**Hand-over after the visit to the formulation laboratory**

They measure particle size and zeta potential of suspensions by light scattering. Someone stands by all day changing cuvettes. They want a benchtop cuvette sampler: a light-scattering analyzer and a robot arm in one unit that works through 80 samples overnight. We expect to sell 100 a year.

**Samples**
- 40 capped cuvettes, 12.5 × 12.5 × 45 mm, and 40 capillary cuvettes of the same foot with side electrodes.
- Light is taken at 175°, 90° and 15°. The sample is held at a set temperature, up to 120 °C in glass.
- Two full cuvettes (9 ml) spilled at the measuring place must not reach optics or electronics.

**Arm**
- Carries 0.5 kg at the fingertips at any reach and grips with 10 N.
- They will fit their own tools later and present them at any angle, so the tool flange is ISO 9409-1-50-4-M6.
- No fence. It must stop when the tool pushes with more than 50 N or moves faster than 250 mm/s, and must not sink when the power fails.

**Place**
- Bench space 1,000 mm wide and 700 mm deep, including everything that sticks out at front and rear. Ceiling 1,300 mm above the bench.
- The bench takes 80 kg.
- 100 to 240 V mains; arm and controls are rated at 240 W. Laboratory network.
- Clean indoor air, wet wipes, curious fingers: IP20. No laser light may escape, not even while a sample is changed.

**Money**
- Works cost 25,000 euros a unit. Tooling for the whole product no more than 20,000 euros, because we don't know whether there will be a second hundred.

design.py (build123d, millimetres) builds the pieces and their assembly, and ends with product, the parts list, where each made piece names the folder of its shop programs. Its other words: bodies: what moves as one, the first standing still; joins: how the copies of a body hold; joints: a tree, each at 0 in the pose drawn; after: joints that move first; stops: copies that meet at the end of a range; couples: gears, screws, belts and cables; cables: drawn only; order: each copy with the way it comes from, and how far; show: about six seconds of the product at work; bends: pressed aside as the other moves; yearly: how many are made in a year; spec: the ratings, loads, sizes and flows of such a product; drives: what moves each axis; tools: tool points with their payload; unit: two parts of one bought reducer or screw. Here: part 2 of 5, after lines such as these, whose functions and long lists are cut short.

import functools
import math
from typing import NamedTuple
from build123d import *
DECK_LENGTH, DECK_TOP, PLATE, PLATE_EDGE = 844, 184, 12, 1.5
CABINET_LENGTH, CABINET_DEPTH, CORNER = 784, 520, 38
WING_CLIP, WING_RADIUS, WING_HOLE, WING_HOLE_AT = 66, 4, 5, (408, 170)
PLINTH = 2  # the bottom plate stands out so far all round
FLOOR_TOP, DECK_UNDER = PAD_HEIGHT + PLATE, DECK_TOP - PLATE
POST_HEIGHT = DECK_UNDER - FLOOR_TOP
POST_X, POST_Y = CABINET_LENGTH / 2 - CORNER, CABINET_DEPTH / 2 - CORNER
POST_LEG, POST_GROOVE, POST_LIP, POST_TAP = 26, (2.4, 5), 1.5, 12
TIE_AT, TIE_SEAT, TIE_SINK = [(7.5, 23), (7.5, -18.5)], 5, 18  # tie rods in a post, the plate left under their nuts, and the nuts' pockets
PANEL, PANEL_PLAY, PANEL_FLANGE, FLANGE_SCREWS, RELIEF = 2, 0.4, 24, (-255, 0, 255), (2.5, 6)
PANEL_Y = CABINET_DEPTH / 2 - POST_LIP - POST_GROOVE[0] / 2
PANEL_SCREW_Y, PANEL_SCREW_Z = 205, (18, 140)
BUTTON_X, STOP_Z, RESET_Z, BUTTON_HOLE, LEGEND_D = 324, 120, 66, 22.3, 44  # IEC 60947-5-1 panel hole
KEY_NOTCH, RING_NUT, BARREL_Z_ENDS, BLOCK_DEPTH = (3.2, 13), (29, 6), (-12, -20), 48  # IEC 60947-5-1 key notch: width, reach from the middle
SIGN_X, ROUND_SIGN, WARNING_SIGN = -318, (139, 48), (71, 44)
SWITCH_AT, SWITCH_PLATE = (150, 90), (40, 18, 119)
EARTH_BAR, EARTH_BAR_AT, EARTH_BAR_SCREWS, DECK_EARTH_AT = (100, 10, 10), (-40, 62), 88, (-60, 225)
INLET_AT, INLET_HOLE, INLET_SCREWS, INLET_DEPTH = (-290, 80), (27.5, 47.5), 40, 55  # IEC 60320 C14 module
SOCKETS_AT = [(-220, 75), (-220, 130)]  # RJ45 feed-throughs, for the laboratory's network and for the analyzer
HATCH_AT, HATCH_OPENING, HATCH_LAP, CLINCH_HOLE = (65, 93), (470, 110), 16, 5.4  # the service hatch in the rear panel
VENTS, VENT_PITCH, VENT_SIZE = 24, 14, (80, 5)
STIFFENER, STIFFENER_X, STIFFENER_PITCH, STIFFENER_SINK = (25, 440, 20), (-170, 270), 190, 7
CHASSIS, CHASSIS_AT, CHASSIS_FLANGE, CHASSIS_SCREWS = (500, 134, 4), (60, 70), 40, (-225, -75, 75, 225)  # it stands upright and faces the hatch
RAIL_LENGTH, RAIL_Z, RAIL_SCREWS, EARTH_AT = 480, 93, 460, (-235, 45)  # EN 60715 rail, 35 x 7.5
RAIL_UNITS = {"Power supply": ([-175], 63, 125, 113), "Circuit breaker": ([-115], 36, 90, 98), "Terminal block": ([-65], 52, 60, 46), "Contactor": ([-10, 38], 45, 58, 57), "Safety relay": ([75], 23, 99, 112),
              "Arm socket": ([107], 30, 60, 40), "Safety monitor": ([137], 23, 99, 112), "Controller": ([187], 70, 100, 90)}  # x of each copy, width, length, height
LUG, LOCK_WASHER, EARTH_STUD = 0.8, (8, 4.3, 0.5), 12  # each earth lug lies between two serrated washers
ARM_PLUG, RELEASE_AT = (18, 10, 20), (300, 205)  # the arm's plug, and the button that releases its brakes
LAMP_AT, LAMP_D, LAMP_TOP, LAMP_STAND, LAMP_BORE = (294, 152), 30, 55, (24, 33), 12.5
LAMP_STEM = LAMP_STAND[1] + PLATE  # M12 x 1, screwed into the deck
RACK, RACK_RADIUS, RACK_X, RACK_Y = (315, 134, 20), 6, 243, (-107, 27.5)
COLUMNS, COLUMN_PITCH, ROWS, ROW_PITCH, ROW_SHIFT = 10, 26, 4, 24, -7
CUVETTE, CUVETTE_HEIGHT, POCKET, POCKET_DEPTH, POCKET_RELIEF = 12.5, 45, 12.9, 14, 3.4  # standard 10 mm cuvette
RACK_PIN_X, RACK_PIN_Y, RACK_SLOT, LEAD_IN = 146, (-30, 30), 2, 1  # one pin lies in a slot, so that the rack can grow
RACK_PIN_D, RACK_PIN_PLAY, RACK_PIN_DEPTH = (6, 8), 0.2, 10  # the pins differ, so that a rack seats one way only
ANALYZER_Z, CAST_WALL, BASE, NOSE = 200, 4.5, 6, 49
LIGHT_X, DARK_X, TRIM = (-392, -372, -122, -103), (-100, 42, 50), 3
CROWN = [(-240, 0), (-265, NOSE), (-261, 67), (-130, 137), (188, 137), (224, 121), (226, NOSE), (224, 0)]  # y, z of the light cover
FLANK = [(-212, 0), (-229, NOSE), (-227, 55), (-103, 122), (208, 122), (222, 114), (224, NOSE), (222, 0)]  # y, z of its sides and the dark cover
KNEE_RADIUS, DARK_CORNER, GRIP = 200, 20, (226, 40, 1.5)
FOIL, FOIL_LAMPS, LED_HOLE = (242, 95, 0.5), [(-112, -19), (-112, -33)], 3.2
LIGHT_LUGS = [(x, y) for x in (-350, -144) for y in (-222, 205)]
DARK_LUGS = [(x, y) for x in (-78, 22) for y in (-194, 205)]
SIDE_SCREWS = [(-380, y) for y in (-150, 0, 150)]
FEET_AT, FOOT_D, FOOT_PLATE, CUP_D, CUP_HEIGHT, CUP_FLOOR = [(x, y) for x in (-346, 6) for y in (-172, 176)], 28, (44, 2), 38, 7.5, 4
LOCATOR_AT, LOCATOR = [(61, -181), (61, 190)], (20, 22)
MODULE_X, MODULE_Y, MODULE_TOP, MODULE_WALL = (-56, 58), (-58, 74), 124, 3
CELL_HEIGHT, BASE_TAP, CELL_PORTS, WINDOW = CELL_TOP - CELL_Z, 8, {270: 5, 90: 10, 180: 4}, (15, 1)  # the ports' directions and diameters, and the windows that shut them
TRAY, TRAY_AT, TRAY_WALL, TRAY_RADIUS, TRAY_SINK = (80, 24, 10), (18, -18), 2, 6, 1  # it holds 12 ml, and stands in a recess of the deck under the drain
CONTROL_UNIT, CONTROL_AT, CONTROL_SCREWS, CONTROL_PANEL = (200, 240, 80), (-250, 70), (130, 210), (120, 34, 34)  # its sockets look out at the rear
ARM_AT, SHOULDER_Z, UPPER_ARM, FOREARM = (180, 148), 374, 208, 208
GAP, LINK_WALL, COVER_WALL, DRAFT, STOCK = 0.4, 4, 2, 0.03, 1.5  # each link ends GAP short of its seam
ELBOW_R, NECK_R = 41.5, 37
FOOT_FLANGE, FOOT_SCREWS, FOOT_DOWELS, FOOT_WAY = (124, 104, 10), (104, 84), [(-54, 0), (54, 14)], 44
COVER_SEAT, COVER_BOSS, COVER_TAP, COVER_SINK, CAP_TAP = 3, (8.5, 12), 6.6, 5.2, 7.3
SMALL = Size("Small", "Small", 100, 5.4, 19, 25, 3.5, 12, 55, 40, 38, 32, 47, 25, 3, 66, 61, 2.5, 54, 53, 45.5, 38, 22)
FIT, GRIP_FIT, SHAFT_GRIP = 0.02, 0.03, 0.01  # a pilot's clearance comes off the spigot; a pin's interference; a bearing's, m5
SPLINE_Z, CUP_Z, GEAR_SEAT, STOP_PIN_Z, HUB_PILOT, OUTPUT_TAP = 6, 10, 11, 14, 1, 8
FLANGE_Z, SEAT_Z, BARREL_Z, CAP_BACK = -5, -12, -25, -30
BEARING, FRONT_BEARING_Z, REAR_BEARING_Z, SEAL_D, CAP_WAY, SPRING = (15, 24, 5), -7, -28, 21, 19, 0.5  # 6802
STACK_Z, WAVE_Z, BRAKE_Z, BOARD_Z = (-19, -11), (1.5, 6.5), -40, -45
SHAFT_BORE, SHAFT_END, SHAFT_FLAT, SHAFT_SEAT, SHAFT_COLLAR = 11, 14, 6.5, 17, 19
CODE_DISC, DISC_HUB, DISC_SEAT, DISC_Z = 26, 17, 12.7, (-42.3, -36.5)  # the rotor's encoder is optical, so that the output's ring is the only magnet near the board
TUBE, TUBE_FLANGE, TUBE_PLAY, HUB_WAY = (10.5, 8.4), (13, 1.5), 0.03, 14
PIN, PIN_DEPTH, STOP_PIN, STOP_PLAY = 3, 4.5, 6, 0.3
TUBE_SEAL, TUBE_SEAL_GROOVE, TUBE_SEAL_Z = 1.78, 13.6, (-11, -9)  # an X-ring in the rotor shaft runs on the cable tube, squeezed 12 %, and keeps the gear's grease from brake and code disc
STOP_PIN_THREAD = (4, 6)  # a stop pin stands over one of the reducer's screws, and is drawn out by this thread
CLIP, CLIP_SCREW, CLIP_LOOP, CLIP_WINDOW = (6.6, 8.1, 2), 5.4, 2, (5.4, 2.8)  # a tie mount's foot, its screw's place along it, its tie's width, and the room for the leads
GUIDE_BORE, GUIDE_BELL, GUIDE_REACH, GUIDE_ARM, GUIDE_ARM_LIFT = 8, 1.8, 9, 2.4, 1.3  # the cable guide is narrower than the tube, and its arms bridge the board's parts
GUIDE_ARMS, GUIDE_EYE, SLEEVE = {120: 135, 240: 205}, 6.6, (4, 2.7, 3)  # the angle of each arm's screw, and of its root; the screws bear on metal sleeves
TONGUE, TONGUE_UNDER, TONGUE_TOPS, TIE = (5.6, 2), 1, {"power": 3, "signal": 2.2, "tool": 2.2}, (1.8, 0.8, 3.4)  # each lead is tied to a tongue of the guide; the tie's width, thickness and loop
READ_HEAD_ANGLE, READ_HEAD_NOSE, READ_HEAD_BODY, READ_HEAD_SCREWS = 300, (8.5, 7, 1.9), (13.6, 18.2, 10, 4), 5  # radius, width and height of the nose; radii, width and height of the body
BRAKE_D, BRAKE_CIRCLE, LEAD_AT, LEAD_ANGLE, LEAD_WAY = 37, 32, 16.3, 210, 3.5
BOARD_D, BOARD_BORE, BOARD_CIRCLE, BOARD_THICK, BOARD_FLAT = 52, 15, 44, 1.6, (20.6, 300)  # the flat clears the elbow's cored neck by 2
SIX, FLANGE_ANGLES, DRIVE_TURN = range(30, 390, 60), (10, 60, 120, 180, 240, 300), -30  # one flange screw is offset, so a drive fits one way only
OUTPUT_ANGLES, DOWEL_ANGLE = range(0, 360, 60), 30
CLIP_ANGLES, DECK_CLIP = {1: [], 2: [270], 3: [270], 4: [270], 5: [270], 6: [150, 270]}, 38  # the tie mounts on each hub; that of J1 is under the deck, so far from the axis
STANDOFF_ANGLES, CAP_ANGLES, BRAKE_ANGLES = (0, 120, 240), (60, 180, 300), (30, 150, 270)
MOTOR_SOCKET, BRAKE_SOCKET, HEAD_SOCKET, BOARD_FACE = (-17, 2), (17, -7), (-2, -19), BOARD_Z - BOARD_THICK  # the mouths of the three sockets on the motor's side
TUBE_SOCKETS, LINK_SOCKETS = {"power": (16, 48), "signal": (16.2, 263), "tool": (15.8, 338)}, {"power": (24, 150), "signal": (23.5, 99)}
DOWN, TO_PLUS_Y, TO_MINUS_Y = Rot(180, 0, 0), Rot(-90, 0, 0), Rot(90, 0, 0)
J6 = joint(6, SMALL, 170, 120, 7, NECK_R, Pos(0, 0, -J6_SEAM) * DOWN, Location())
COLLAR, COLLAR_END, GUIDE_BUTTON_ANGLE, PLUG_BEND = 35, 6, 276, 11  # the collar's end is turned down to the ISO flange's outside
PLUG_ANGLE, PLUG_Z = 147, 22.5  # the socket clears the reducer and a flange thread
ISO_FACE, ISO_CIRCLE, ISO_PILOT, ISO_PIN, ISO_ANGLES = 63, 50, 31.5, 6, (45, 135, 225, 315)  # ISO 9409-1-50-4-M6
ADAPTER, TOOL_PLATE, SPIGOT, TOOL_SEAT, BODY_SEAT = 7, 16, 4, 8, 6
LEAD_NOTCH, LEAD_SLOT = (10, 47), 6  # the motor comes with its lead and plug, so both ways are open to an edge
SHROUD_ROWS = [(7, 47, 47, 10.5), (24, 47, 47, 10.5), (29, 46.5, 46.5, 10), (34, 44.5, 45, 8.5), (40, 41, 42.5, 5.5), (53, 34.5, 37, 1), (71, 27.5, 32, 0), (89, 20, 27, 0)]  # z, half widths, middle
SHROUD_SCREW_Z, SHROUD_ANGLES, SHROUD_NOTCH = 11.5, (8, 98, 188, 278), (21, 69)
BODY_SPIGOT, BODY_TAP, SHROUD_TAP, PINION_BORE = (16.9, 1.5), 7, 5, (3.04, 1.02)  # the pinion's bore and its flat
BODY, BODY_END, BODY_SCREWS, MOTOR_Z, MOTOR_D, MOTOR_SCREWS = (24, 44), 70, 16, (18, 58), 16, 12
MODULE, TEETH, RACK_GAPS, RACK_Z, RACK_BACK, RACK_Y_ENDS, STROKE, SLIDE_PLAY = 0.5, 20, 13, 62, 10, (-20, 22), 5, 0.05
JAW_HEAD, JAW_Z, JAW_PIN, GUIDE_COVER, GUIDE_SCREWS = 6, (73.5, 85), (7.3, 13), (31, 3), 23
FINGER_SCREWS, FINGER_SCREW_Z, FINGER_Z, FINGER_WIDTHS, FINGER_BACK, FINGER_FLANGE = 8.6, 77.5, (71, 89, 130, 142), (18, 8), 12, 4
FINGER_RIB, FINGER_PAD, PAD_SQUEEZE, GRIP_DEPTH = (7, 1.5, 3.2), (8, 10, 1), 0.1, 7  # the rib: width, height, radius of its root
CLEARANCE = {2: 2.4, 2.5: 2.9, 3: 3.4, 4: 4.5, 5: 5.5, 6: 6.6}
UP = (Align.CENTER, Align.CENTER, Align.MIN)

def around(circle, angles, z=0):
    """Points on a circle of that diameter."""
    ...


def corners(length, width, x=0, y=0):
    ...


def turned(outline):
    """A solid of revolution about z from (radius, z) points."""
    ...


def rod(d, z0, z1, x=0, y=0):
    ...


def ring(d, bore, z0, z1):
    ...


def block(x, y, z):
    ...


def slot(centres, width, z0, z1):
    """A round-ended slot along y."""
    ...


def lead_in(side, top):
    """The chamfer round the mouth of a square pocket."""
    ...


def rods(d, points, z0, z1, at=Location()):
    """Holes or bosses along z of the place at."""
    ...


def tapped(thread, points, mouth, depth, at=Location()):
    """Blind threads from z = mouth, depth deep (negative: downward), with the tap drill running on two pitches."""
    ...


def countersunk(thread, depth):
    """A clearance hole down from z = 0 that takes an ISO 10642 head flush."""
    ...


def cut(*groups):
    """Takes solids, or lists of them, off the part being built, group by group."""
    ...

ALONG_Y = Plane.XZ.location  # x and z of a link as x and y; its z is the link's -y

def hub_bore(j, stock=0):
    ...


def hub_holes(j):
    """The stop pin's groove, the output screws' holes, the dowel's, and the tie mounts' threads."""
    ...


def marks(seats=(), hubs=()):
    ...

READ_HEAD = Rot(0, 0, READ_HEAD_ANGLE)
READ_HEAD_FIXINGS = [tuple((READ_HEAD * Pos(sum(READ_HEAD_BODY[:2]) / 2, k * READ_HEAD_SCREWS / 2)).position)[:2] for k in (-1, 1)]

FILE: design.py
BELL_RIM = GUIDE_BORE / 2 + GUIDE_BELL


def over_board(*heights):
    return [BOARD_FACE - height for height in heights]


def make_cable_guide():
    """It stands still on the board: the leads bend over its bell mouth, and never touch the end of the turning tube."""
    (width, tunnel), top = TONGUE, min(TONGUE_TOPS.values())
    across, eyes = (-width / 2, width / 2), around(BOARD_CIRCLE, GUIDE_ARMS)
    with BuildPart() as part:
        with BuildSketch(Plane.XZ) as bell:
            with Locations((GUIDE_BORE / 2, BOARD_FACE)):
                Rectangle(GUIDE_BELL + 0.1, top, align=(Align.MIN, Align.MAX))
            fillet(bell.vertices().group_by(Axis.X)[0].sort_by(Axis.Y)[0], GUIDE_BELL)
        revolve(axis=Axis.Z)
        for lead, (_, angle) in TUBE_SOCKETS.items():
            tongue = block((0, GUIDE_REACH), across, over_board(0, TONGUE_TOPS[lead])) & ring(2 * GUIDE_REACH, 2 * BELL_RIM, *over_board(0, TONGUE_TOPS[lead]))
            add(Rot(0, 0, angle) * (tongue - block((BELL_RIM + 0.1, BELL_RIM + 0.1 + tunnel), across, over_board(0, TONGUE_UNDER))))
        with BuildSketch(Plane.XY.offset(BOARD_FACE - GUIDE_ARM_LIFT)):
            for root, eye in zip(around(2 * BELL_RIM, GUIDE_ARMS.values()), eyes):
                add(Face(Edge.make_line(root, eye).offset_2d(GUIDE_ARM / 2)))
            Circle(BELL_RIM - 0.6, mode=Mode.SUBTRACT)
        extrude(amount=SLEEVE[2] - GUIDE_ARM_LIFT, dir=(0, 0, -1))
        add(rods(GUIDE_EYE, eyes, *over_board(0, SLEEVE[2])))
        cut(rods(SLEEVE[0] + 0.2, eyes, *over_board(0, SLEEVE[2])))
    return part.part


# Bought parts of a drive, drawn where they sit in it.
def flatted(z0, z1):
    return rod(SHAFT_END + 0.02, z0, z1) - block((SHAFT_FLAT + 0.02, 9), (-9, 9), (z0, z1))


def circular_spline(s):
    with BuildPart() as part:
        add(ring(s.gear, s.cup - 1.9, 0, SPLINE_Z))
        cut(rod(s.spigot, 0, 1.2), rods(CLEARANCE[3], around(s.gear_circle, SIX), 0, SPLINE_Z))
    return part.part


def race(s, play):
    """The line between the rings of a crossed roller bearing, with the vee of its rollers."""
    r, middle = s.ring / 2 + play, (CUP_Z + s.hub_floor) / 2
    return [(r, middle - 2), (r + 2, middle), (r, middle + 2)]


def outer_ring(s):
    """The stop pin stands in one of the screws' counterbores, so nothing is pressed into the hardened ring."""
    bore, cup, face = s.ring / 2 + 0.04, s.cup / 2, s.hub_floor - 0.5
    with BuildPart() as part:
        add(turned([(bore, face), (s.gear / 2, face), (s.gear / 2, SPLINE_Z), (cup, SPLINE_Z), (cup, CUP_Z), (bore, CUP_Z), *race(s, 0.04)]))
        cut(rods(CLEARANCE[3], around(s.gear_circle, SIX), SPLINE_Z, face), rods(STOP_PIN + 0.06, around(s.gear_circle, SIX), GEAR_SEAT, face))
    return part.part


def inner_ring(s):
    bore, r = TUBE[0] / 2, s.ring / 2 - FIT / 2
    with BuildPart() as part:
        add(turned([(bore, CUP_Z), (r, CUP_Z), *race(s, -FIT / 2), (r, s.length), (bore, s.length)]))
        cut(rods(s.output_thread, around(s.output_circle, OUTPUT_ANGLES), s.length - OUTPUT_TAP, s.length), rods(PIN - GRIP_FIT, around(s.output_circle, [DOWEL_ANGLE]), s.length - PIN_DEPTH, s.length))
    return part.part


def flexspline(s):
    r, z = s.cup / 2 - 1, CUP_Z
    with BuildPart() as part:
        add(turned([(r - 0.5, WAVE_Z[0]), (r, WAVE_Z[0]), (r, z - 0.5), (10, z - 0.5), (10, z), (6, z), (6, z - 2), (10, z - 2), (10, z - 1), (r - 0.5, z - 1)]))
    return part.part


def wave_generator(s):
    with BuildPart() as part:
        add(rod(s.cup - 3.1, *WAVE_Z))
        cut(flatted(*WAVE_Z))
    return part.part


def stator(s):
    out, bore, (z0, z1) = s.stator / 2 - 0.02, s.rotor / 2 + 0.3, STACK_Z
    with BuildPart() as part:
        add(turned([(bore, z0), (bore + 1, z0), (bore + 1, z0 - 3), (out - 1.5, z0 - 3), (out - 1.5, z0), (out, z0), (out, z1), (out - 1.5, z1), (out - 1.5, z1 + 3), (bore + 1, z1 + 3), (bore + 1, z1), (bore, z1)]))
    return part.part


def rotor(s):
    return ring(s.rotor, SHAFT_SEAT + 0.04, *STACK_Z)


def brake_body():
    with BuildPart() as part:
        add(ring(BRAKE_D, 19, BRAKE_Z, CAP_BACK))
        cut(rod(27, CAP_BACK - 3.2, CAP_BACK - 1.3), rods(CLEARANCE[2], around(BRAKE_CIRCLE, BRAKE_ANGLES), BRAKE_Z, CAP_BACK), rods(4.2, around(BRAKE_CIRCLE, BRAKE_ANGLES), BRAKE_Z, BRAKE_Z + 2))
        cut(Rot(0, 0, LEAD_ANGLE) * block((LEAD_AT - 2.3, BRAKE_D), (-2.5, 2.5), (BRAKE_Z, CAP_BACK)))
    return part.part


def brake_disc():
    with BuildPart() as part:
        add([rod(17.5, DISC_Z[1] + 0.1, CAP_BACK), rod(26, CAP_BACK - 3, CAP_BACK - 1.5)])
        cut(flatted(BRAKE_Z, CAP_BACK))
    return part.part


def code_disc():
    """A reflecting disc on a hub that is pushed on up to the shaft's shoulder."""
    (face, back), bore = DISC_Z, (DISC_SEAT - GRIP_FIT) / 2
    return turned([(bore, face), (CODE_DISC / 2, face), (CODE_DISC / 2, face + 1), (DISC_HUB / 2, face + 1), (DISC_HUB / 2, back), (bore, back)])


def shaft_seal():
    """Drawn free: its rim and its lip are squeezed in the bore and on the shaft."""
    back = FRONT_BEARING_Z + BEARING[2]
    return turned([(SEAL_D / 2 + 0.1, back), (SEAL_D / 2 + 0.1, 1), (BEARING[0] / 2 + 0.4, 1), (BEARING[0] / 2 - 0.15, 0), (BEARING[0] / 2 + 0.4, -1), (BEARING[0] / 2 + 1.7, back)])


def tube_seal():
    """Drawn free: two lips bear on the tube, and two on the groove's floor."""
    r, z, half = (TUBE[0] - TUBE_PLAY + TUBE_SEAL_GROOVE) / 4, sum(TUBE_SEAL_Z) / 2, TUBE_SEAL / 2
    side = [(half - 0.2, half), (0, half - 0.2), (0.2 - half, half)]
    return turned([(r + u, z + v) for turn in (lambda u, v: (u, v), lambda u, v: (-v, u), lambda u, v: (-u, -v), lambda u, v: (v, -u)) for u, v in (turn(*p) for p in side)])


def read_head():
    """Its nose looks at the code disc's track; its body lies beside the disc, and is screwed to the board."""
    (nose, narrow, low), (inner, outer, wide, high) = READ_HEAD_NOSE, READ_HEAD_BODY
    with BuildPart() as part:
        add([READ_HEAD * block(x, (-width / 2, width / 2), (BOARD_Z, BOARD_Z + height)) for x, width, height in (((nose, inner), narrow, low), ((inner, outer), wide, high))])
        cut(rods(2, READ_HEAD_FIXINGS, BOARD_Z, BOARD_Z + high))
    return part.part


def stop_pin(length):
    return dowel(STOP_PIN, length) - rod(STOP_PIN_THREAD[0], length - STOP_PIN_THREAD[1], length)


def cable_clip():
    """A tie mount with its tie: it stands on z = 0 round its screw, and grips leads that run along y."""
    (width, length, foot), (wide, high) = CLIP, CLIP_WINDOW
    x, loop = (-width / 2, width / 2), (-CLIP_SCREW, CLIP_LOOP - CLIP_SCREW)
    with BuildPart() as part:
        add([block(x, (-CLIP_SCREW, length - CLIP_SCREW), (0, foot)), block(x, loop, (foot, foot + high + (width - wide) / 2))])
        cut(block((-wide / 2, wide / 2), loop, (foot, foot + high)), Pos(0, 0, foot) * countersunk(2, foot))
    return part.part


def cable_tie():
    """Drawn shut round a tongue of the cable guide that lies along x, with its head at one side."""
    (width, thick, high), half = TIE, TONGUE[0] / 2
    x, top = [BELL_RIM + 0.1 + (TONGUE[1] + k * width) / 2 for k in (-1, 1)], TONGUE_UNDER + high
    with BuildPart() as part:
        add([block(x, (-half - thick, half + thick), over_board(TONGUE_UNDER - thick, top + thick)), block((x[0], x[1] + thick), (half + thick, half + thick + 2.4), over_board(top - 2, top + thick))])
        cut(block(x, (-half, half), over_board(TONGUE_UNDER, top)))
    return part.part


def standoff():
    with BuildPart() as part:
        with BuildSketch(Plane.XY.offset(BOARD_Z)):
            RegularPolygon(2.25, 6, major_radius=False, rotation=30)
        extrude(amount=CAP_BACK - BOARD_Z)
        add(rod(2.5, CAP_BACK, CAP_BACK + 4))
        cut(rod(2.5, BOARD_Z, BOARD_Z + 6))
    return part.part


# ================================================================ collar and gripper
PLUG_PLACE, GUIDE_BUTTON_PLACE = [Rot(0, 0, a) * Pos(NECK_R - 1, 0, PLUG_Z) * Rot(0, 90, 0) for a in (PLUG_ANGLE, GUIDE_BUTTON_ANGLE)]  # z points out of the collar
COLLAR_FLOOR, COLLAR_TAP, COLLAR_DOWEL, PLUG_SEAT, PLUG_TAP, PLUG_WAY = SMALL.hub_back - J6.sink, 9.5, 7, 12, 6.6, 3
PLUG_WAY_RISE = 1.8  # the leads' ways pass over the stop pin's groove
COLLAR_STEP = COLLAR - COLLAR_END
COLLAR_OUTSIDE = [(NECK_R - 0.5, GAP), (NECK_R, GAP + 0.5), (NECK_R, COLLAR_STEP - 1), (NECK_R - 1, COLLAR_STEP),
                  (ISO_FACE / 2, COLLAR_STEP), (ISO_FACE / 2, COLLAR - 0.5), (ISO_FACE / 2 - 0.5, COLLAR)]
COLLAR_PILOT = [(ISO_PILOT / 2 + 0.5, COLLAR), (ISO_PILOT / 2, COLLAR - 0.5), (ISO_PILOT / 2, COLLAR_FLOOR), (HUB_WAY / 2, COLLAR_FLOOR)]


def make_tool_collar():
    with BuildPart() as part:
        add(turned([(0, GAP), *COLLAR_OUTSIDE, *COLLAR_PILOT, (0, COLLAR_FLOOR)]))
        cut(hub_bore(J6), hub_holes(J6))
        cut(tapped(6, around(ISO_CIRCLE, ISO_ANGLES), COLLAR, -COLLAR_TAP), rods(ISO_PIN + FIT / 2, around(ISO_CIRCLE, [0]), COLLAR - COLLAR_DOWEL, COLLAR))
        for at in (PLUG_PLACE, GUIDE_BUTTON_PLACE):
            cut(at * rod(PLUG_SEAT, 0, 3), tapped(8, [(0, 0)], 0, -PLUG_TAP, at), at * rod(PLUG_WAY, ISO_PILOT / 2 - NECK_R, 0, -PLUG_WAY_RISE))
        cut(marks(hubs=[J6]))
    return part.part


PLATE_D, PLATE_Y = 2 * (SHROUD_ROWS[0][1] - COVER_WALL) - 0.2, SHROUD_ROWS[0][3]
SHROUD_PLACES = [Pos(0, PLATE_Y, SHROUD_SCREW_Z) * Rot(0, 0, a) * Pos(PLATE_D / 2, 0, 0) * Rot(0, 90, 0) for a in SHROUD_ANGLES]


def make_tool_plate():
    with BuildPart() as part:
        add(turned([(0, -SPIGOT), (ISO_PILOT / 2 - FIT / 2 - 0.5, -SPIGOT), (ISO_PILOT / 2 - FIT / 2, 0.5 - SPIGOT), (ISO_PILOT / 2 - FIT / 2, 0), (ISO_FACE / 2, 0), (ISO_FACE / 2, ADAPTER + 0.5), (0, ADAPTER + 0.5)]))
        add(rod(PLATE_D, ADAPTER + 0.5, TOOL_PLATE, 0, PLATE_Y))
        add(rod(BODY_SPIGOT[0], TOOL_PLATE, TOOL_PLATE + BODY_SPIGOT[1]))
        cut(rods(CLEARANCE[6], around(ISO_CIRCLE, ISO_ANGLES), 0, TOOL_PLATE), rods(11, around(ISO_CIRCLE, ISO_ANGLES), TOOL_SEAT, TOOL_PLATE))
        cut(rods(ISO_PIN - GRIP_FIT, around(ISO_CIRCLE, [0]), 0, TOOL_PLATE), Pos(LEAD_NOTCH[0], LEAD_NOTCH[1] + 10) * slot(20, LEAD_SLOT, ADAPTER, TOOL_PLATE))
        cut(rods(CLEARANCE[3], corners(BODY_SCREWS, BODY_SCREWS), -SPIGOT, TOOL_PLATE), rods(6, corners(BODY_SCREWS, BODY_SCREWS), -SPIGOT, BODY_SEAT))
        cut([tapped(2.5, [(0, 0)], 0.5, -SHROUD_TAP - 0.5, at)[0] for at in SHROUD_PLACES])
    return part.part


RACK_FRONT = MODULE * (TEETH / 2 - 1)  # the tips of a rack's teeth
BODY_BORES, BODY_BORE, PINION_ROOM, MOTOR_LEAD_Z = [(0, -15.5), (0, 15.5)], (9, 36), 18, MOTOR_Z[0] + 14
STOP_SLOT, JAW_FILLET = (2 * STROKE - 0.4, 2.4), 3.2


def make_gripper_body():
    with BuildPart() as part:
        with BuildSketch(Plane.XY.offset(TOOL_PLATE)):
            RectangleRounded(*BODY, 1)
        extrude(amount=BODY_END - TOOL_PLATE)
        cut(rod(MOTOR_D + 1, TOOL_PLATE, MOTOR_Z[1]), rods(BODY_BORE[0], BODY_BORES, TOOL_PLATE, TOOL_PLATE + BODY_BORE[1]), tapped(3, corners(BODY_SCREWS, BODY_SCREWS), TOOL_PLATE, BODY_TAP))
        cut(rod(6, MOTOR_Z[1], RACK_Z), rod(PINION_ROOM, RACK_Z, BODY_END), Pos(0, 0, TOOL_PLATE) * TO_PLUS_Y * slot(2 * (MOTOR_LEAD_Z - TOOL_PLATE), LEAD_SLOT, 0, BODY[1]))
        for turn in (Rot(0, 0, 0), Rot(0, 0, 180)):
            cut(turn * block((RACK_FRONT - SLIDE_PLAY, RACK_BACK + SLIDE_PLAY), (-BODY[1], BODY[1]), (RACK_Z, BODY_END)))
            cut(turn * Pos(*JAW_PIN, RACK_Z) * slot(*STOP_SLOT, -STOP_SLOT[1], 0))
            cut(turn * Pos(0, MOTOR_SCREWS / 2, RACK_Z) * countersunk(2, RACK_Z - MOTOR_Z[1]))
            cut(tapped(2.5, [(0, GUIDE_SCREWS / 2)], BODY_END, -COVER_TAP, turn))
    return part.part


def make_guide_cover():
    neck = RACK_Y_ENDS[1] - JAW_HEAD - STROKE - JAW_FILLET - 0.3
    with BuildPart() as part:
        with BuildSketch(Plane.XY.offset(BODY_END)) as plan:
            Rectangle(BODY[0], GUIDE_COVER[0])
            with Locations((RACK_FRONT - 0.5 + 10, neck + 10), (0.5 - RACK_FRONT - 10, -neck - 10)):
                Rectangle(20, 20, mode=Mode.SUBTRACT)
        extrude(plan.sketch, GUIDE_COVER[1])
        cut([Pos(0, k * GUIDE_SCREWS / 2, BODY_END + GUIDE_COVER[1]) * countersunk(2.5, GUIDE_COVER[1]) for k in (-1, 1)])
    return part.part


def jaw_side():
    """The jaw seen along x, with its y and z as x and y."""
    (tail, nose), top, under = RACK_Y_ENDS, RACK_Z + SLIDE_PLAY, BODY_END - SLIDE_PLAY
    neck = nose - JAW_HEAD
    face = Face(Wire.make_polygon([(tail, top), (nose, top), (nose, JAW_Z[1]), (neck, JAW_Z[1]), (neck, under), (tail, under)]))
    return face.fillet_2d(JAW_FILLET, [face.vertices().sort_by_distance((neck, under, 0))[0]])


def make_jaw():
    """A rack with the head that carries a finger."""
    head, flank = (RACK_Y_ENDS[1] - JAW_HEAD, RACK_Y_ENDS[1]), math.tan(math.radians(20))
    half = lambda x: math.pi * MODULE / 4 + 0.02 + (MODULE * TEETH / 2 - x) * flank
    tip, root = RACK_FRONT - 0.1, MODULE * (TEETH / 2 + 1.25)
    with BuildPart() as part:
        extrude(Plane.YZ.offset(RACK_FRONT) * jaw_side(), RACK_BACK - RACK_FRONT, dir=(1, 0, 0))
        add(block((-RACK_BACK, RACK_BACK), head, JAW_Z))
        with BuildSketch(Plane.XY.offset(RACK_Z)):
            with GridLocations(0, math.pi * MODULE, 1, RACK_GAPS):
                Polygon((tip, -half(tip)), (root, -half(root)), (root, half(root)), (tip, half(tip)), align=None)
        extrude(amount=BODY_END - RACK_Z, mode=Mode.SUBTRACT)
        cut(rods(2.5, [(-FINGER_SCREWS / 2, FINGER_SCREW_Z), (FINGER_SCREWS / 2, FINGER_SCREW_Z)], -head[1], -head[0], ALONG_Y), rod(2 - FIT, RACK_Z, RACK_Z + 4, *JAW_PIN))
    return part.part


PINION_Z = (RACK_Z + 1, BODY_END - 1)


def make_pinion():
    pitch, angle = MODULE * TEETH / 2, math.radians(20)
    base, involute = pitch * math.cos(angle), lambda a: math.tan(a) - a
    half = lambda r: (math.pi * MODULE / 2 - 0.04) / (2 * pitch) + involute(angle) - involute(math.acos(min(base / r, 1)))
    radii = [pitch - 1.25 * MODULE, base, pitch - 0.1, pitch + 0.15, pitch + MODULE]
    flanks = [(r, -half(r)) for r in radii] + [(r, half(r)) for r in radii[::-1]]
    with BuildPart() as part:
        with BuildSketch(Plane.XY.offset(PINION_Z[0])):
            Polygon(*[(r * math.cos(a + 2 * math.pi * i / TEETH), r * math.sin(a + 2 * math.pi * i / TEETH)) for i in range(TEETH) for r, a in flanks], align=None)
        extrude(amount=PINION_Z[1] - PINION_Z[0])
        cut(rod(PINION_BORE[0], *PINION_Z) - block((PINION_BORE[1], 2), (-2, 2), PINION_Z))
    return part.part


FINGER_FACE = CUVETTE / 2 + FINGER_PAD[2] - PAD_SQUEEZE


def finger_front():
    (top, knee, wrist, tip), (wide, narrow) = FINGER_Z, [w / 2 for w in FINGER_WIDTHS]
    return [(wide, top), (wide, knee), (narrow, wrist), (narrow, tip), (-narrow, tip), (-narrow, wrist), (-wide, knee), (-wide, top)]


def make_finger():
    jaw, (top, knee, wrist, tip) = RACK_Y_ENDS[1], FINGER_Z
    with BuildPart() as part:
        with BuildSketch(Plane.XZ.offset(-FINGER_FACE)):
            Polygon(*finger_front(), align=None)
        extrude(amount=jaw + FINGER_FLANGE - FINGER_FACE, dir=(0, 1, 0))
        cut(block((-20, 20), (0, jaw), (top, JAW_Z[1])), block((-20, 20), (FINGER_BACK, 40), (knee, tip)))
        with BuildSketch(Plane.XZ.offset(-FINGER_BACK)), Locations(*[(i * (FINGER_RIB[0] / 2 + 10), knee) for i in (-1, 1)]):
            RectangleRounded(20, 80, FINGER_RIB[2], align=(Align.CENTER, Align.MIN))
        extrude(amount=FINGER_RIB[1], mode=Mode.SUBTRACT)
        cut(rods(CLEARANCE[2.5], [(-FINGER_SCREWS / 2, FINGER_SCREW_Z), (FINGER_SCREWS / 2, FINGER_SCREW_Z)], -40, 0, ALONG_Y))
    return part.part


def make_finger_pad():
    with BuildPart() as part:
        Box(*FINGER_PAD, align=UP)
    return part.part


def shroud_body(wall):
    sections = [Plane((0, y, z)) * Wire([Edge.make_ellipse(a - wall, b - wall)]) for z, a, b, y in SHROUD_ROWS]
    return Solid.make_loft(sections, ruled=True)


def make_shroud():
    with BuildPart() as part:
        add(shroud_body(0))
        cut(shroud_body(COVER_WALL), block((-SHROUD_NOTCH[0] / 2, SHROUD_NOTCH[0] / 2), (-50, 50), (SHROUD_NOTCH[1], 100)), [at * rod(CLEARANCE[2.5], -1, 5) for at in SHROUD_PLACES])
    return part.part


def gearmotor():
    with BuildPart() as part:
        add([rod(MOTOR_D, *MOTOR_Z), rod(5.98, MOTOR_Z[1], MOTOR_Z[1] + 1.5)])
        cut(rods(2, [(0, -MOTOR_SCREWS / 2), (0, MOTOR_SCREWS / 2)], MOTOR_Z[1] - 5, MOTOR_Z[1]), rod(3.04, MOTOR_Z[1] - 6, MOTOR_Z[1] + 2))
    return part.part


def gearmotor_shaft():
    return rod(3, MOTOR_Z[1] - 5.5, PINION_Z[1]) - block((1, 2), (-2, 2), PINION_Z)


def tool_socket():
    return turned([(0, -5), (4, -5), (4, 0), (5.5, 0), (5.5, 2), (3.5, 2), (3.5, 5), (0, 5)])


def guide_button():
    """While it is held, the arm can be led by hand to teach a place."""
    return turned([(0, -5), (4, -5), (4, 0), (5.8, 0), (5.8, 1), (5, 1.6), (3.6, 1.6), (3.6, 1), (3.2, 1), (3.2, 1.8), (0, 2)])


def tool_plug():
    with BuildPart() as part:
        add([rod(9, 2.5, PLUG_BEND), Pos(0, 0, PLUG_BEND) * Solid.make_sphere(4.9), Pos(0, 0, PLUG_BEND) * TO_MINUS_Y * turned([(0, 0), (4.8, 0), (4.6, 20), (3.4, 24), (0, 24)])])
        cut(rod(7, 2, 5))
    return part.part


# ================================================================ cabinet
# A post is drawn with x toward the side and y toward the front or rear; two of the four stand upside down.
POST_PLACES = [Pos(POST_X, POST_Y, FLOOR_TOP), Pos(-POST_X, -POST_Y, FLOOR_TOP) * Rot(0, 0, 180), Pos(POST_X, -POST_Y, DECK_UNDER) * DOWN, Pos(-POST_X, POST_Y, DECK_UNDER) * Rot(0, 180, 0)]
TIES = [(i * (POST_X + x), k * (POST_Y + y)) for i in (-1, 1) for k in (-1, 1) for x, y in TIE_AT]
PANEL_FIXINGS = [(x, k * (PANEL_Y + PANEL / 2 - PANEL_FLANGE + 8)) for k in (-1, 1) for x in FLANGE_SCREWS]
STIFFENER_HOLES = [(0, k * STIFFENER_PITCH) for k in (-1, 0, 1)]
STIFFENER_SCREWS = [(x, y) for x in STIFFENER_X for _, y in STIFFENER_HOLES]
RACK_PINS = {d: [(RACK_X + i * RACK_PIN_X, y + dy) for y in RACK_Y] for d, i, dy in zip(RACK_PIN_D, (-1, 1), RACK_PIN_Y)}
ARM_SCREWS, ARM_DOWELS = corners(*FOOT_SCREWS, *ARM_AT), [(ARM_AT[0] + x, ARM_AT[1] + y) for x, y in FOOT_DOWELS]
WING_HOLES, DECK_TAP = corners(2 * WING_HOLE_AT[0], 2 * WING_HOLE_AT[1]), 8.5
DECK_CLIP_AT, DECK_CLIP_TAP, TRAY_PLAY = (ARM_AT[0] - DECK_CLIP, ARM_AT[1]), 4, 0.5
DECK_PINS = {d: points + ARM_DOWELS * (d == 6) for d, points in RACK_PINS.items()}
CHASSIS_FIXINGS = [(CHASSIS_AT[0] + x, CHASSIS_AT[1] + CHASSIS[2] - CHASSIS_FLANGE + 8) for x in CHASSIS_SCREWS]


def deck_plan():
    """The cabinet's plan with a wing at each end, whose clipped corners run into the posts' rounding."""
    tip = (DECK_LENGTH / 2, CABINET_DEPTH / 2 - WING_CLIP)
    reach = math.dist(tip, (POST_X, POST_Y))
    angle = math.atan2(tip[1] - POST_Y, tip[0] - POST_X) + math.acos(CORNER / reach)
    touch = (POST_X + CORNER * math.cos(angle), POST_Y + CORNER * math.sin(angle))
    with BuildSketch() as plan:
        RectangleRounded(CABINET_LENGTH, CABINET_DEPTH, CORNER)
        half = [(touch[0], -touch[1]), (tip[0], -tip[1]), tip, touch]
        Polygon(*half, *[(-x, -y) for x, y in half], align=None)
        fillet([v for v in plan.vertices() if abs(v.X) > tip[0] - 1], WING_RADIUS)
    return plan.sketch

def make_deck():
    with BuildPart() as part:
        extrude(deck_plan(), PLATE)
        chamfer(part.edges().filter_by(Plane.XY), PLATE_EDGE)
        cut(tapped(6, TIES + STIFFENER_SCREWS, 0, DECK_TAP) + tapped(4, [DECK_EARTH_AT], 0, DECK_TAP) + tapped(2, [DECK_CLIP_AT], 0, DECK_CLIP_TAP), rods(WING_HOLE, WING_HOLES, 0, PLATE), rods(FOOT_WAY, [ARM_AT], 0, PLATE))
        cut(rods(6, ARM_SCREWS + LOCATOR_AT, 0, PLATE), rods(4, FEET_AT, 0, PLATE), rods(12, [LAMP_AT, RELEASE_AT], 0, PLATE), *[rods(d - GRIP_FIT, points, 0, PLATE) for d, points in DECK_PINS.items()])
        with BuildSketch(Plane.XY.offset(PLATE)), Locations(TRAY_AT):
            RectangleRounded(TRAY[0] + 2 * TRAY_PLAY, TRAY[1] + 2 * TRAY_PLAY, TRAY_RADIUS + TRAY_PLAY)
        extrude(amount=-TRAY_SINK, mode=Mode.SUBTRACT)
    return part.part


def make_drip_tray():
    with BuildPart() as part:
        with BuildSketch():
            RectangleRounded(*TRAY[:2], TRAY_RADIUS)
        extrude(amount=TRAY[2])
        with BuildSketch(Plane.XY.offset(TRAY_WALL)):
            RectangleRounded(TRAY[0] - 2 * TRAY_WALL, TRAY[1] - 2 * TRAY_WALL, TRAY_RADIUS - 1)
        extrude(amount=TRAY[2], mode=Mode.SUBTRACT)
    return part.part


def bottom_plan():
    with BuildSketch() as plan:
        RectangleRounded(CABINET_LENGTH + 2 * PLINTH, CABINET_DEPTH + 2 * PLINTH, CORNER + PLINTH)
    return plan.sketch


def make_bottom_plate():
    with BuildPart() as part:
        extrude(bottom_plan(), PLATE)
        chamfer(part.edges().filter_by(Plane.XY), PLATE_EDGE)
        cut(rods(CLEARANCE[6], TIES, 0, PLATE), rods(TIE_SINK, TIES, 0, PLATE - TIE_SEAT), rods(4, PANEL_FIXINGS + CHASSIS_FIXINGS, 0, PLATE))
    return part.part


def post_section():
    with BuildSketch() as hollow:
        Circle(CORNER - 5)
        with Locations((0, 4 - POST_LEG)):
            Rectangle(CORNER - 5, POST_LEG - 4, align=Align.MIN)
        with Locations((4, 4 - POST_LEG)):
            Rectangle(CORNER, CORNER + POST_LEG, align=Align.MIN, mode=Mode.INTERSECT)
        with Locations(*[(x + 7.5, y + math.copysign(7.5, -y) * 1) for x, y in TIE_AT[:1]]):
            Rectangle(20, 30, align=(Align.MAX, Align.MIN), mode=Mode.SUBTRACT)
        with Locations((0, TIE_AT[1][1] + 7.5)):
            Rectangle(CORNER, 20, align=(Align.MIN, Align.MAX), mode=Mode.SUBTRACT)
        fillet(hollow.vertices().filter_by(lambda v: abs(v.Y) > 1), 2)
    with BuildSketch() as section:
        Circle(CORNER)
        Rectangle(CORNER, CORNER, align=Align.MIN, mode=Mode.INTERSECT)
        Rectangle(CORNER, POST_LEG, align=(Align.MIN, Align.MAX))
        with Locations((0, CORNER - POST_LIP)):
            Rectangle(POST_GROOVE[1], POST_GROOVE[0], align=(Align.MIN, Align.MAX), mode=Mode.SUBTRACT)
        with Locations(*TIE_AT):
            Circle(3.5, mode=Mode.SUBTRACT)
        add(hollow.sketch, mode=Mode.SUBTRACT)
    return section.sketch


POST_THREADS = [Pos(CORNER, PANEL_SCREW_Y - POST_Y, z) * Rot(0, 90, 0) for z in PANEL_SCREW_Z]


def make_corner_post():
    with BuildPart() as part:
        extrude(post_section(), POST_HEIGHT)
        cut([tapped(6, [(0, 0)], 0, -POST_TAP, at)[0] for at in POST_THREADS])
    return part.part


# Panels are drawn flat as seen from outside, with y up from the bottom plate and the inner face at z = 0.
PANEL_HEIGHT, PANEL_WIDTH, FLANGE_WIDTH = POST_HEIGHT - PANEL_PLAY, 2 * (POST_X + POST_GROOVE[1] - PANEL_PLAY), 2 * (POST_X - 5)
FRONT_PLACE = Pos(0, PANEL / 2 - PANEL_Y, FLOOR_TOP) * TO_MINUS_Y
REAR_PLACE = Rot(0, 0, 180) * FRONT_PLACE
RIGHT_PLACE = Rot(0, 0, 90) * Pos(0, -CABINET_LENGTH / 2, FLOOR_TOP) * TO_MINUS_Y
LEFT_PLACE = Rot(0, 0, 180) * RIGHT_PLACE
BUTTONS, SWITCH = [(BUTTON_X, z - FLOOR_TOP) for z in (STOP_Z, RESET_Z)], (-SWITCH_AT[0], SWITCH_AT[1] - FLOOR_TOP)
INLET, HATCH, *SOCKETS = [(-x, z - FLOOR_TOP) for x, z in (INLET_AT, HATCH_AT, *SOCKETS_AT)]
HATCH_SCREWS = [(i * (HATCH_OPENING[0] + HATCH_LAP) / 2, k * (HATCH_OPENING[1] + HATCH_LAP) / 2) for i in (-1, 0, 1) for k in (-1, 1)]
INLET_FIXINGS = [(INLET[0] + i * INLET_SCREWS / 2, INLET[1]) for i in (-1, 1)]
SIDE_FIXINGS = [(i * PANEL_SCREW_Y, z) for i in (-1, 1) for z in PANEL_SCREW_Z]


def flanged(face, x0, x1, length, holes, t=PANEL):
    """Adds a sheet t thick to the part being built, with a flange from x0 to x1 bent inward along its lower edge, y = 0."""
    extrude(face, t, dir=(0, 0, 1))
    cut(block((x0, x1), (-1, 2 * t), (0, t)), [block((x, x + RELIEF[0]), (-1, RELIEF[1]), (0, t)) for x in (x0 - RELIEF[0], x1)])
    bend = Pos(x0, 2 * t, -t) * Rot(0, 90, 0) * ring(4 * t, 2 * t, 0, x1 - x0) & block((x0, x1), (0, 2 * t), (-t, t))
    add([bend, block((x0, x1), (0, t), (t - length, -t))])
    cut(rods(CLEARANCE[4], [(x, t - length + 8) for x in holes], -t, 0, ALONG_Y))


def keyed_hole():
    """The hole of a 22 mm panel device, with the notch that keeps it from turning."""
    with BuildSketch() as hole:
        Circle(BUTTON_HOLE / 2)
        Rectangle(*KEY_NOTCH, align=(Align.CENTER, Align.MIN))
    return hole.sketch


def front_face():
    hole = keyed_hole()
    with BuildSketch() as face:
        Rectangle(PANEL_WIDTH, PANEL_HEIGHT, align=(Align.CENTER, Align.MIN))
        with Locations(*BUTTONS):
            add(hole, mode=Mode.SUBTRACT)
    return face.sketch


def rear_face():
    hole = keyed_hole()
    with BuildSketch() as face:
        Rectangle(PANEL_WIDTH, PANEL_HEIGHT, align=(Align.CENTER, Align.MIN))
        with Locations(INLET):
            RectangleRounded(*INLET_HOLE, 1.5, mode=Mode.SUBTRACT)
        with Locations(*INLET_FIXINGS):
            Circle(CLEARANCE[3] / 2, mode=Mode.SUBTRACT)
        with Locations(*SOCKETS):
            add(hole, mode=Mode.SUBTRACT)
        with Locations(HATCH):
            RectangleRounded(*HATCH_OPENING, 8, mode=Mode.SUBTRACT)
            with Locations(*HATCH_SCREWS):
                Circle(CLINCH_HOLE / 2, mode=Mode.SUBTRACT)
    return face.sketch


def make_service_hatch():
    with BuildPart() as part:
        with BuildSketch():
            RectangleRounded(*[side + 2 * HATCH_LAP for side in HATCH_OPENING], 5)
            with Locations(*HATCH_SCREWS):
                Circle(CLEARANCE[4] / 2, mode=Mode.SUBTRACT)
            with GridLocations(VENT_PITCH, 0, VENTS, 1):
                SlotOverall(*VENT_SIZE, rotation=90, mode=Mode.SUBTRACT)
        extrude(amount=PANEL)
    return part.part


def make_front_panel():
    with BuildPart() as part:
        flanged(front_face(), -FLANGE_WIDTH / 2, FLANGE_WIDTH / 2, PANEL_FLANGE, FLANGE_SCREWS)
    return part.part


def make_rear_panel():
    with BuildPart() as part:
        flanged(rear_face(), -FLANGE_WIDTH / 2, FLANGE_WIDTH / 2, PANEL_FLANGE, FLANGE_SCREWS)
    return part.part


def side_panel(*openings):
    with BuildPart() as part:
        with BuildSketch():
            with Locations((0, POST_HEIGHT / 2)):
                RectangleRounded(2 * POST_Y - 2, POST_HEIGHT - 2 * PANEL_PLAY, 1)
        extrude(amount=PANEL)
        cut(rods(7, SIDE_FIXINGS, 0, PANEL), *openings)
    return part.part


def make_left_panel():
    return side_panel(Solid.extrude(Pos(*SWITCH) * keyed_hole().face(), (0, 0, PANEL)))


def make_right_panel():
    return side_panel()


def make_stiffener():
    with BuildPart() as part:
        Box(*STIFFENER, align=UP)
        cut(rods(7, STIFFENER_HOLES, 0, STIFFENER[2]), rods(11, STIFFENER_HOLES, 0, STIFFENER_SINK))
    return part.part


RAIL_FIXINGS, BAR_FIXINGS = [(i * RAIL_SCREWS / 2, 0) for i in (-1, 1)], [(EARTH_BAR_AT[0] + i * EARTH_BAR_SCREWS / 2, EARTH_BAR_AT[1]) for i in (-1, 1)]
CHASSIS_THREADS = [*RAIL_FIXINGS, *BAR_FIXINGS]


ELECTRICS = Pos(*CHASSIS_AT, FLOOR_TOP) * Rot(0, 0, 180) * TO_MINUS_Y
ON_RAIL = Pos(0, RAIL_Z - FLOOR_TOP, CHASSIS[2]) * Rot(0, 0, 180)  # the rail's middle on the plate; its y points down


def chassis_face():
    with BuildSketch() as face:
        Rectangle(*CHASSIS[:2], align=(Align.CENTER, Align.MIN))
        fillet(face.vertices().group_by(Axis.Y)[-1], 5)
    return face.sketch


def make_electrical_plate():
    with BuildPart() as part:
        flanged(chassis_face(), -CHASSIS[0] / 2, CHASSIS[0] / 2, CHASSIS_FLANGE, CHASSIS_SCREWS, CHASSIS[2])
        cut(rods(4, [*CHASSIS_THREADS, EARTH_AT], -CHASSIS[2], 0, ON_RAIL))
    return part.part


POCKETS = [((i - (COLUMNS - 1) / 2) * COLUMN_PITCH, (k - (ROWS - 1) / 2) * ROW_PITCH + ROW_SHIFT) for k in range(ROWS) for i in range(COLUMNS)]
RACK_PIN_AT, RACK_PIN_HOLES = [(i * RACK_PIN_X, y) for i, y in zip((-1, 1), RACK_PIN_Y)], [d + RACK_PIN_PLAY for d in RACK_PIN_D]


def make_cuvette_rack():
    with BuildPart() as part:
        with BuildSketch():
            RectangleRounded(*RACK[:2], RACK_RADIUS)
        extrude(amount=RACK[2])
        with BuildSketch(Plane.XY.offset(RACK[2])) as pocket:
            Rectangle(POCKET, POCKET)
            with Locations(*corners(POCKET - 2, POCKET - 2)):
                Circle(POCKET_RELIEF / 2)
        one = extrude(pocket.sketch, -POCKET_DEPTH, mode=Mode.PRIVATE)
        cut([Pos(*p) * one.fuse(lead_in(POCKET, RACK[2])) for p in POCKETS])
        cut(rods(RACK_PIN_HOLES[0], RACK_PIN_AT[:1], 0, RACK_PIN_DEPTH), Pos(*RACK_PIN_AT[1]) * Rot(0, 0, 90) * slot(RACK_SLOT, RACK_PIN_HOLES[1], 0, RACK_PIN_DEPTH))
    return part.part


def locator_outside():
    return [(LOCATOR[0] / 2 - 1, LOCATOR[1]), (LOCATOR[0] / 2, LOCATOR[1] - 1), (LOCATOR[0] / 2, 0)]


def make_locator_post():
    with BuildPart() as part:
        add(turned(locator_outside() + [(CLEARANCE[6] / 2, 0), (CLEARANCE[6] / 2, LOCATOR[1])]))
    return part.part


def cup_inside():
    r = FOOT_D / 2 + 0.25
    return [(r + 1, CUP_HEIGHT), (r, CUP_HEIGHT - 1), (r, CUP_FLOOR), (4.5, CUP_FLOOR), (CLEARANCE[4] / 2, CUP_FLOOR - 2.25), (CLEARANCE[4] / 2, 0)]


def make_foot_cup():
    with BuildPart() as part:
        add(turned(cup_inside() + [(CUP_D / 2, 0), (CUP_D / 2, CUP_HEIGHT)]))
    return part.part


def make_lamp_stand():
    with BuildPart() as part:
        add(ring(LAMP_STAND[0], LAMP_BORE, 0, LAMP_STAND[1]))
    return part.part


# Bought parts of the cabinet.
def operator(head):
    """A 22 mm panel device: its head in front of z = 0; behind it a key, the M22 barrel and a spigot with a groove for the contact block."""
    thread, end = BARREL_Z_ENDS
    spigot = [(0, end), (9.4, end), (10, end + 1), (10, end + 3.9), (9.4, end + 3.9), (9.4, end + 5.1), (10, end + 5.1), (10, thread)]
    return turned([*spigot, (11, thread), (11, 0), *head]) + block((-1.5, 1.5), (10, KEY_NOTCH[1] - 0.2), (0.1 - PANEL, 0))


def legend():
    return rod(LEGEND_D, 0, 0.5) - Solid.extrude(keyed_hole().face(), (0, 0, 0.5))


def release_button():
    return turned([(0, -25), (5, -25), (5, -PLATE), (6, -PLATE), (6, 0), (7, 0), (7, 1), (6, 1.8), (4.6, 1.8), (4.6, 1), (4.2, 1), (4.2, 2), (0, 2)])


def clinch_nut():
    return turned([(2, -0.9), (CLINCH_HOLE / 2, -0.9), (CLINCH_HOLE / 2, 0), (3.95, 0), (3.95, 2), (2, 2)])


STOP_HEAD = [(14.5, 0), (14.5, 8), (10, 10), (10, 17), (15, 19), (15, 27), (12, 31), (0, 33)]
RESET_HEAD = [(14.8, 0), (14.8, 7), (13.5, 10), (12, 10), (12, 9), (0, 9.5)]


def network_socket():
    return operator([(14.8, 0), (14.8, 3), (13.5, 4), (0, 4)]) - block((-6, 6), (-5, 5), (-11, 4))


def earth_lug():
    return rod(8, 0, LUG) + block((-2.5, 2.5), (0, 14), (0, LUG)) - rod(4.3, 0, LUG)


def earth_tab():
    return block((-3.15, 3.15), (0, 10), (0, 0.8)) + block((-3.15, 3.15), (0, 0.8), (0, 9))


def earth_bar():
    with BuildPart() as part:
        Box(*EARTH_BAR, align=UP)
        cut(rods(CLEARANCE[4], [(i * EARTH_BAR_SCREWS / 2, 0) for i in (-1, 1)], 0, EARTH_BAR[2]))
    return part.part


def contact_block():
    """It snaps onto an operator's spigot, behind the ring nut."""
    thread, end = BARREL_Z_ENDS
    with BuildPart() as part:
        add(block((-15, 15), (-21, 21), (-BLOCK_DEPTH, thread)))
        cut(turned([(0, thread), (10.05, thread), (10.05, end + 5), (9.5, end + 4.4), (9.5, end + 4), (10.05, end + 4), (10.05, end - 0.5), (0, end - 0.5)]))
    return part.part


def main_switch():
    with BuildPart() as part:
        add(operator([(15, 0), (15, 3), (13, 5), (0, 5)]))
        with BuildSketch(Plane.XY.offset(5)):
            SlotOverall(25, 7, rotation=90)
        extrude(amount=8)
    return part.part


def mains_inlet():
    with BuildPart() as part:
        add([block((-25, 25), (-26, 26), (0, 3)), block((-13, 13), (-23, 23), (-INLET_DEPTH, 0))])
        cut(block((-12, 12), (-20, -4), (-13, 3)), rods(CLEARANCE[3], [(-INLET_SCREWS / 2, 0), (INLET_SCREWS / 2, 0)], 0, 3))
    return part.part


def din_rail():
    with BuildPart() as part:
        with BuildSketch(Plane.YZ):
            half = [(13.5, 0), (13.5, 6.5), (17.5, 6.5), (17.5, 7.5), (12.5, 7.5), (12.5, 1)]
            Polygon(*half, *[(-y, z) for y, z in half[::-1]], align=None)
        extrude(amount=RAIL_LENGTH / 2, both=True)
        cut(rods(5.2, RAIL_FIXINGS, 0, 1))
    return part.part


def rail_unit(name):
    """A case with the claws that clip it to the rail."""
    _, width, length, height = RAIL_UNITS[name]
    x = (-width / 2, width / 2)
    with BuildPart() as part:
        add(block(x, (-length / 2, length / 2), (4, 7.5 + height)))
        cut(block(x, (-17.5, 17.5), (6.5, 7.5)), block(x, (-17, 17), (4, 6.5)))
        if name == "Arm socket":
            cut(Pos(0, 0, height) * arm_plug())
    return part.part


def arm_plug():
    """Its latch has a barb that catches in the socket."""
    side = ARM_PLUG[1] / 2
    with BuildPart() as part:
        Box(*ARM_PLUG, align=UP)
        with BuildSketch(Plane.YZ):
            Polygon((side, 2), (side + 0.6, 4), (side + 0.6, 5), (side, 5), align=None)
        extrude(amount=2, both=True)
    return part.part


def status_lamp():
    top = LAMP_TOP - LAMP_STAND[1]
    with BuildPart() as part:
        add([Pos(0, 0, top - LAMP_D / 2) * Solid.make_sphere(LAMP_D / 2, angle1=0), rod(LAMP_D, 0, top - LAMP_D / 2), rod(12, -LAMP_STEM, 0)])
    return part.part


def warning_sign():
    with BuildPart() as part:
        with BuildSketch() as plan:
            RegularPolygon(WARNING_SIGN[1] / math.sqrt(3) + 1, 3, rotation=90)
            fillet(plan.vertices(), 1.5)
        extrude(amount=0.2)
    return part.part


def cuvette():
    """A standard cuvette with a 10 mm light path."""
    return block((-CUVETTE / 2, CUVETTE / 2), (-CUVETTE / 2, CUVETTE / 2), (0, CUVETTE_HEIGHT)) - block((-5, 5), (-5, 5), (1.25, CUVETTE_HEIGHT))


def cuvette_cap():
    return block((-5, 5), (-5, 5), (CUVETTE_HEIGHT - 4, CUVETTE_HEIGHT)) + block((-7.5, 7.5), (-6, 6), (CUVETTE_HEIGHT, CUVETTE_HEIGHT + 2.5))


PORTS = [Pos(i * 4.5, 0, 44) * Rot(0, i * 18, 0) for i in (-1, 1)]


def capillary_cuvette():
    with BuildPart() as part:
        with BuildSketch(Plane.XZ):
            half = [(CUVETTE / 2, 0), (CUVETTE / 2, 38), (9.7, 38), (9.7, 45), (3, 47)]
            Polygon(*half, *[(-x, z) for x, z in half[::-1]], align=None)
        extrude(amount=CUVETTE / 2, both=True)
        add([at * rod(5.6, 0, 8) for at in PORTS])
        cut(block((-1.5, 1.5), (-2, 2), (7, 42)))
    return part.part


def capillary_plugs():
    return Compound([at * turned([(0, 8), (2.4, 8), (2.4, 11), (3.3, 11), (3.3, 15), (0, 15)]) for at in PORTS])


def capillary_contacts():
    return Compound([block((i * CUVETTE / 2, i * 9.3), (-4, 4), (29, 38)) for i in (-1, 1)])


# ================================================================ analyzer
def profile(points, inset=0, bottom=0):
    """An analyzer section in the plane x = 0, moved inward by inset (one for each side, or one for all), with its knee rounded."""
    insets = inset if isinstance(inset, list) else [inset] * (len(points) - 1)
    lines = []
    for (y0, z0), (y1, z1), d in zip(points, points[1:], insets):
        length = math.hypot(y1 - y0, z1 - z0)
        ny, nz = (z0 - z1) / length, (y1 - y0) / length
        lines.append((ny, nz, ny * y0 + nz * z0 - d))
    lines = [(0, 1, bottom), *lines, (0, 1, bottom)]
    meet = [(0, (c * q - r * b) / (a * q - b * p), (a * r - c * p) / (a * q - b * p)) for (a, b, c), (p, q, r) in zip(lines, lines[1:])]
    face = Face(Wire.make_polygon(meet))
    return face.fillet_2d(KNEE_RADIUS - insets[3], [face.vertices().sort_by_distance(meet[3])[0]])


def lofted(*stations):
    return Solid.make_loft([(Pos(x, 0, 0) * face).outer_wire() for x, face in stations], ruled=True)


def lugs(points):
    return [block((x - 7, x + 7), (y - math.copysign(7, y), y + math.copysign(26, y)), (BASE, BASE + 12)) for x, y in points]


SLOPE = math.degrees(math.atan2(CROWN[3][1] - CROWN[2][1], CROWN[3][0] - CROWN[2][0]))
FOIL_PLACE = Pos(sum(LIGHT_X[1:3]) / 2, *CROWN[2]) * Rot(SLOPE, 0, 0) * Pos(0, FOIL[1] / 2 + 2, 0)


def light_body(bottom=0):
    x0, x1, x2, x3 = LIGHT_X
    crown, flank = profile(CROWN, 0, bottom), profile(FLANK, 0, bottom)
    lean = math.degrees(math.atan2(CROWN[0][0] - CROWN[1][0], NOSE))
    grip = Solid.make_loft([Wire.make_polygon([(-w, y, -9), (w, y, -9), (w, y, h), (-w, y, h)]) for w, y, h in ((GRIP[0] / 2 + 8, -GRIP[2], GRIP[1] + 6), (GRIP[0] / 2 - 4, GRIP[2], GRIP[1] - 6))], ruled=True)
    return lofted((x0, flank), (x1, crown), (x2, crown), (x3, flank)).cut(Pos((x1 + x2) / 2, CROWN[0][0], 0) * Rot(lean, 0, 0) * grip)


def light_room():
    x0, x1, x2, x3 = LIGHT_X
    crown, flank = profile(CROWN, [CAST_WALL + GRIP[2]] + [CAST_WALL] * 6, -4), profile(FLANK, [6, 6, 4, 3.5, 4, 4.5, 4.5], -4)
    return lofted((x0 - 4, flank), (x0 + 3, flank), (x1 + 2, crown), (x2 - 2, crown), (x3 - 3, flank), (x3 + 4, flank)).cut(*lugs(LIGHT_LUGS))


def panel_notch():
    """The way out for the control unit's sockets."""
    half = CONTROL_PANEL[0] / 2 + 1.5
    return block((CONTROL_AT[0] - half, CONTROL_AT[0] + half), (CROWN[-1][0] - 14, CROWN[-1][0] + 6), (-10, BASE + CONTROL_PANEL[2] + 1.5))


def make_light_cover():
    with BuildPart() as part:
        add(light_body())
        cut(light_room(), panel_notch(), tapped(4, LIGHT_LUGS, BASE, BASE_TAP), rods(LED_HOLE, FOIL_LAMPS, -CAST_WALL - 1, 1, FOIL_PLACE))
    return part.part


def dark_side(inset=0):
    """All that lies left of the dark cover's drafted right side."""
    x = DARK_X[2] - inset
    side = Face(Wire.make_polygon([(-200, -300, -20), (x - DRAFT * (NOSE + 20), -300, -20), (x, -300, NOSE), (x - DRAFT * (150 - NOSE), -300, 150), (-200, -300, 150)]))
    return Solid.extrude(side, (0, 600, 0))


def dark_corner(inset=0):
    """All that lies inside the round of the dark cover's front right corner, which leans as the front does."""
    (y1, z1), x, plans = FLANK[1], DARK_X[2] + 0.3 - inset, []
    for (y0, z0), z in ((FLANK[0], -20), (FLANK[0], z1), (FLANK[2], 150)):
        y = y1 + (y0 - y1) * (z - z1) / (z0 - z1) - 0.3 + inset
        plan = Face(Wire.make_polygon([(-200, y, z), (x, y, z), (x, 300, z), (-200, 300, z)]))
        plans.append(plan.fillet_2d(DARK_CORNER - inset, [plan.vertices().sort_by_distance((x, y, z))[0]]).outer_wire())
    return Solid.make_loft(plans, ruled=True)


def dark_body(bottom=0):
    x0, x1, x2 = DARK_X
    return lofted((x0, profile(FLANK, 0, bottom)), (x1 - 3, profile(FLANK, 0, bottom)), (x2 + 1, profile(FLANK, 7.5, bottom))) & dark_side() & dark_corner()


def dark_room():
    x0, x1, x2 = DARK_X
    room = lofted((x0 - 4, profile(FLANK, CAST_WALL, -4)), (x1 - 4.5, profile(FLANK, CAST_WALL, -4)), (x1 + 0.5, profile(FLANK, 7.5, -4)), (x2, profile(FLANK, 7.5, -4)))
    return (room & dark_side(CAST_WALL) & dark_corner(CAST_WALL)).cut(*lugs(DARK_LUGS))


def module_notch():
    return block((MODULE_X[0] - 1, 80), (MODULE_Y[0] - 1, MODULE_Y[1] + 1), (-10, 140))


def make_dark_cover():
    with BuildPart() as part:
        add(dark_body())
        cut(dark_room(), module_notch(), tapped(4, DARK_LUGS, BASE, BASE_TAP))
    return part.part


LAY_FLAT = Plane.YZ.location.inverse()  # an analyzer section's y and z as x and y


def make_trim():
    with BuildPart() as part:
        with BuildSketch():
            add(LAY_FLAT * profile(FLANK, -0.3))
            add(LAY_FLAT * profile(FLANK, 7, -4), mode=Mode.SUBTRACT)
        extrude(amount=TRIM, dir=(0, 0, 1))
    return part.part


SIDE_PLACE = Pos(LIGHT_X[0] - TRIM, 0, -PANEL) * Rot(0, 0, -90) * TO_MINUS_Y
SIDE_FLANGE, SIDE_HOLES = (-190, 180, SIDE_SCREWS[0][0] - (LIGHT_X[0] - TRIM - PANEL) + 8), [-y for _, y in SIDE_SCREWS]


def side_plate_face():
    return SIDE_PLACE.inverse() * Pos(LIGHT_X[0] - TRIM, 0, 0) * profile(FLANK, 2.5, -PANEL)


def make_analyzer_side_plate():
    with BuildPart() as part:
        flanged(side_plate_face(), *SIDE_FLANGE, SIDE_HOLES)
    return part.part
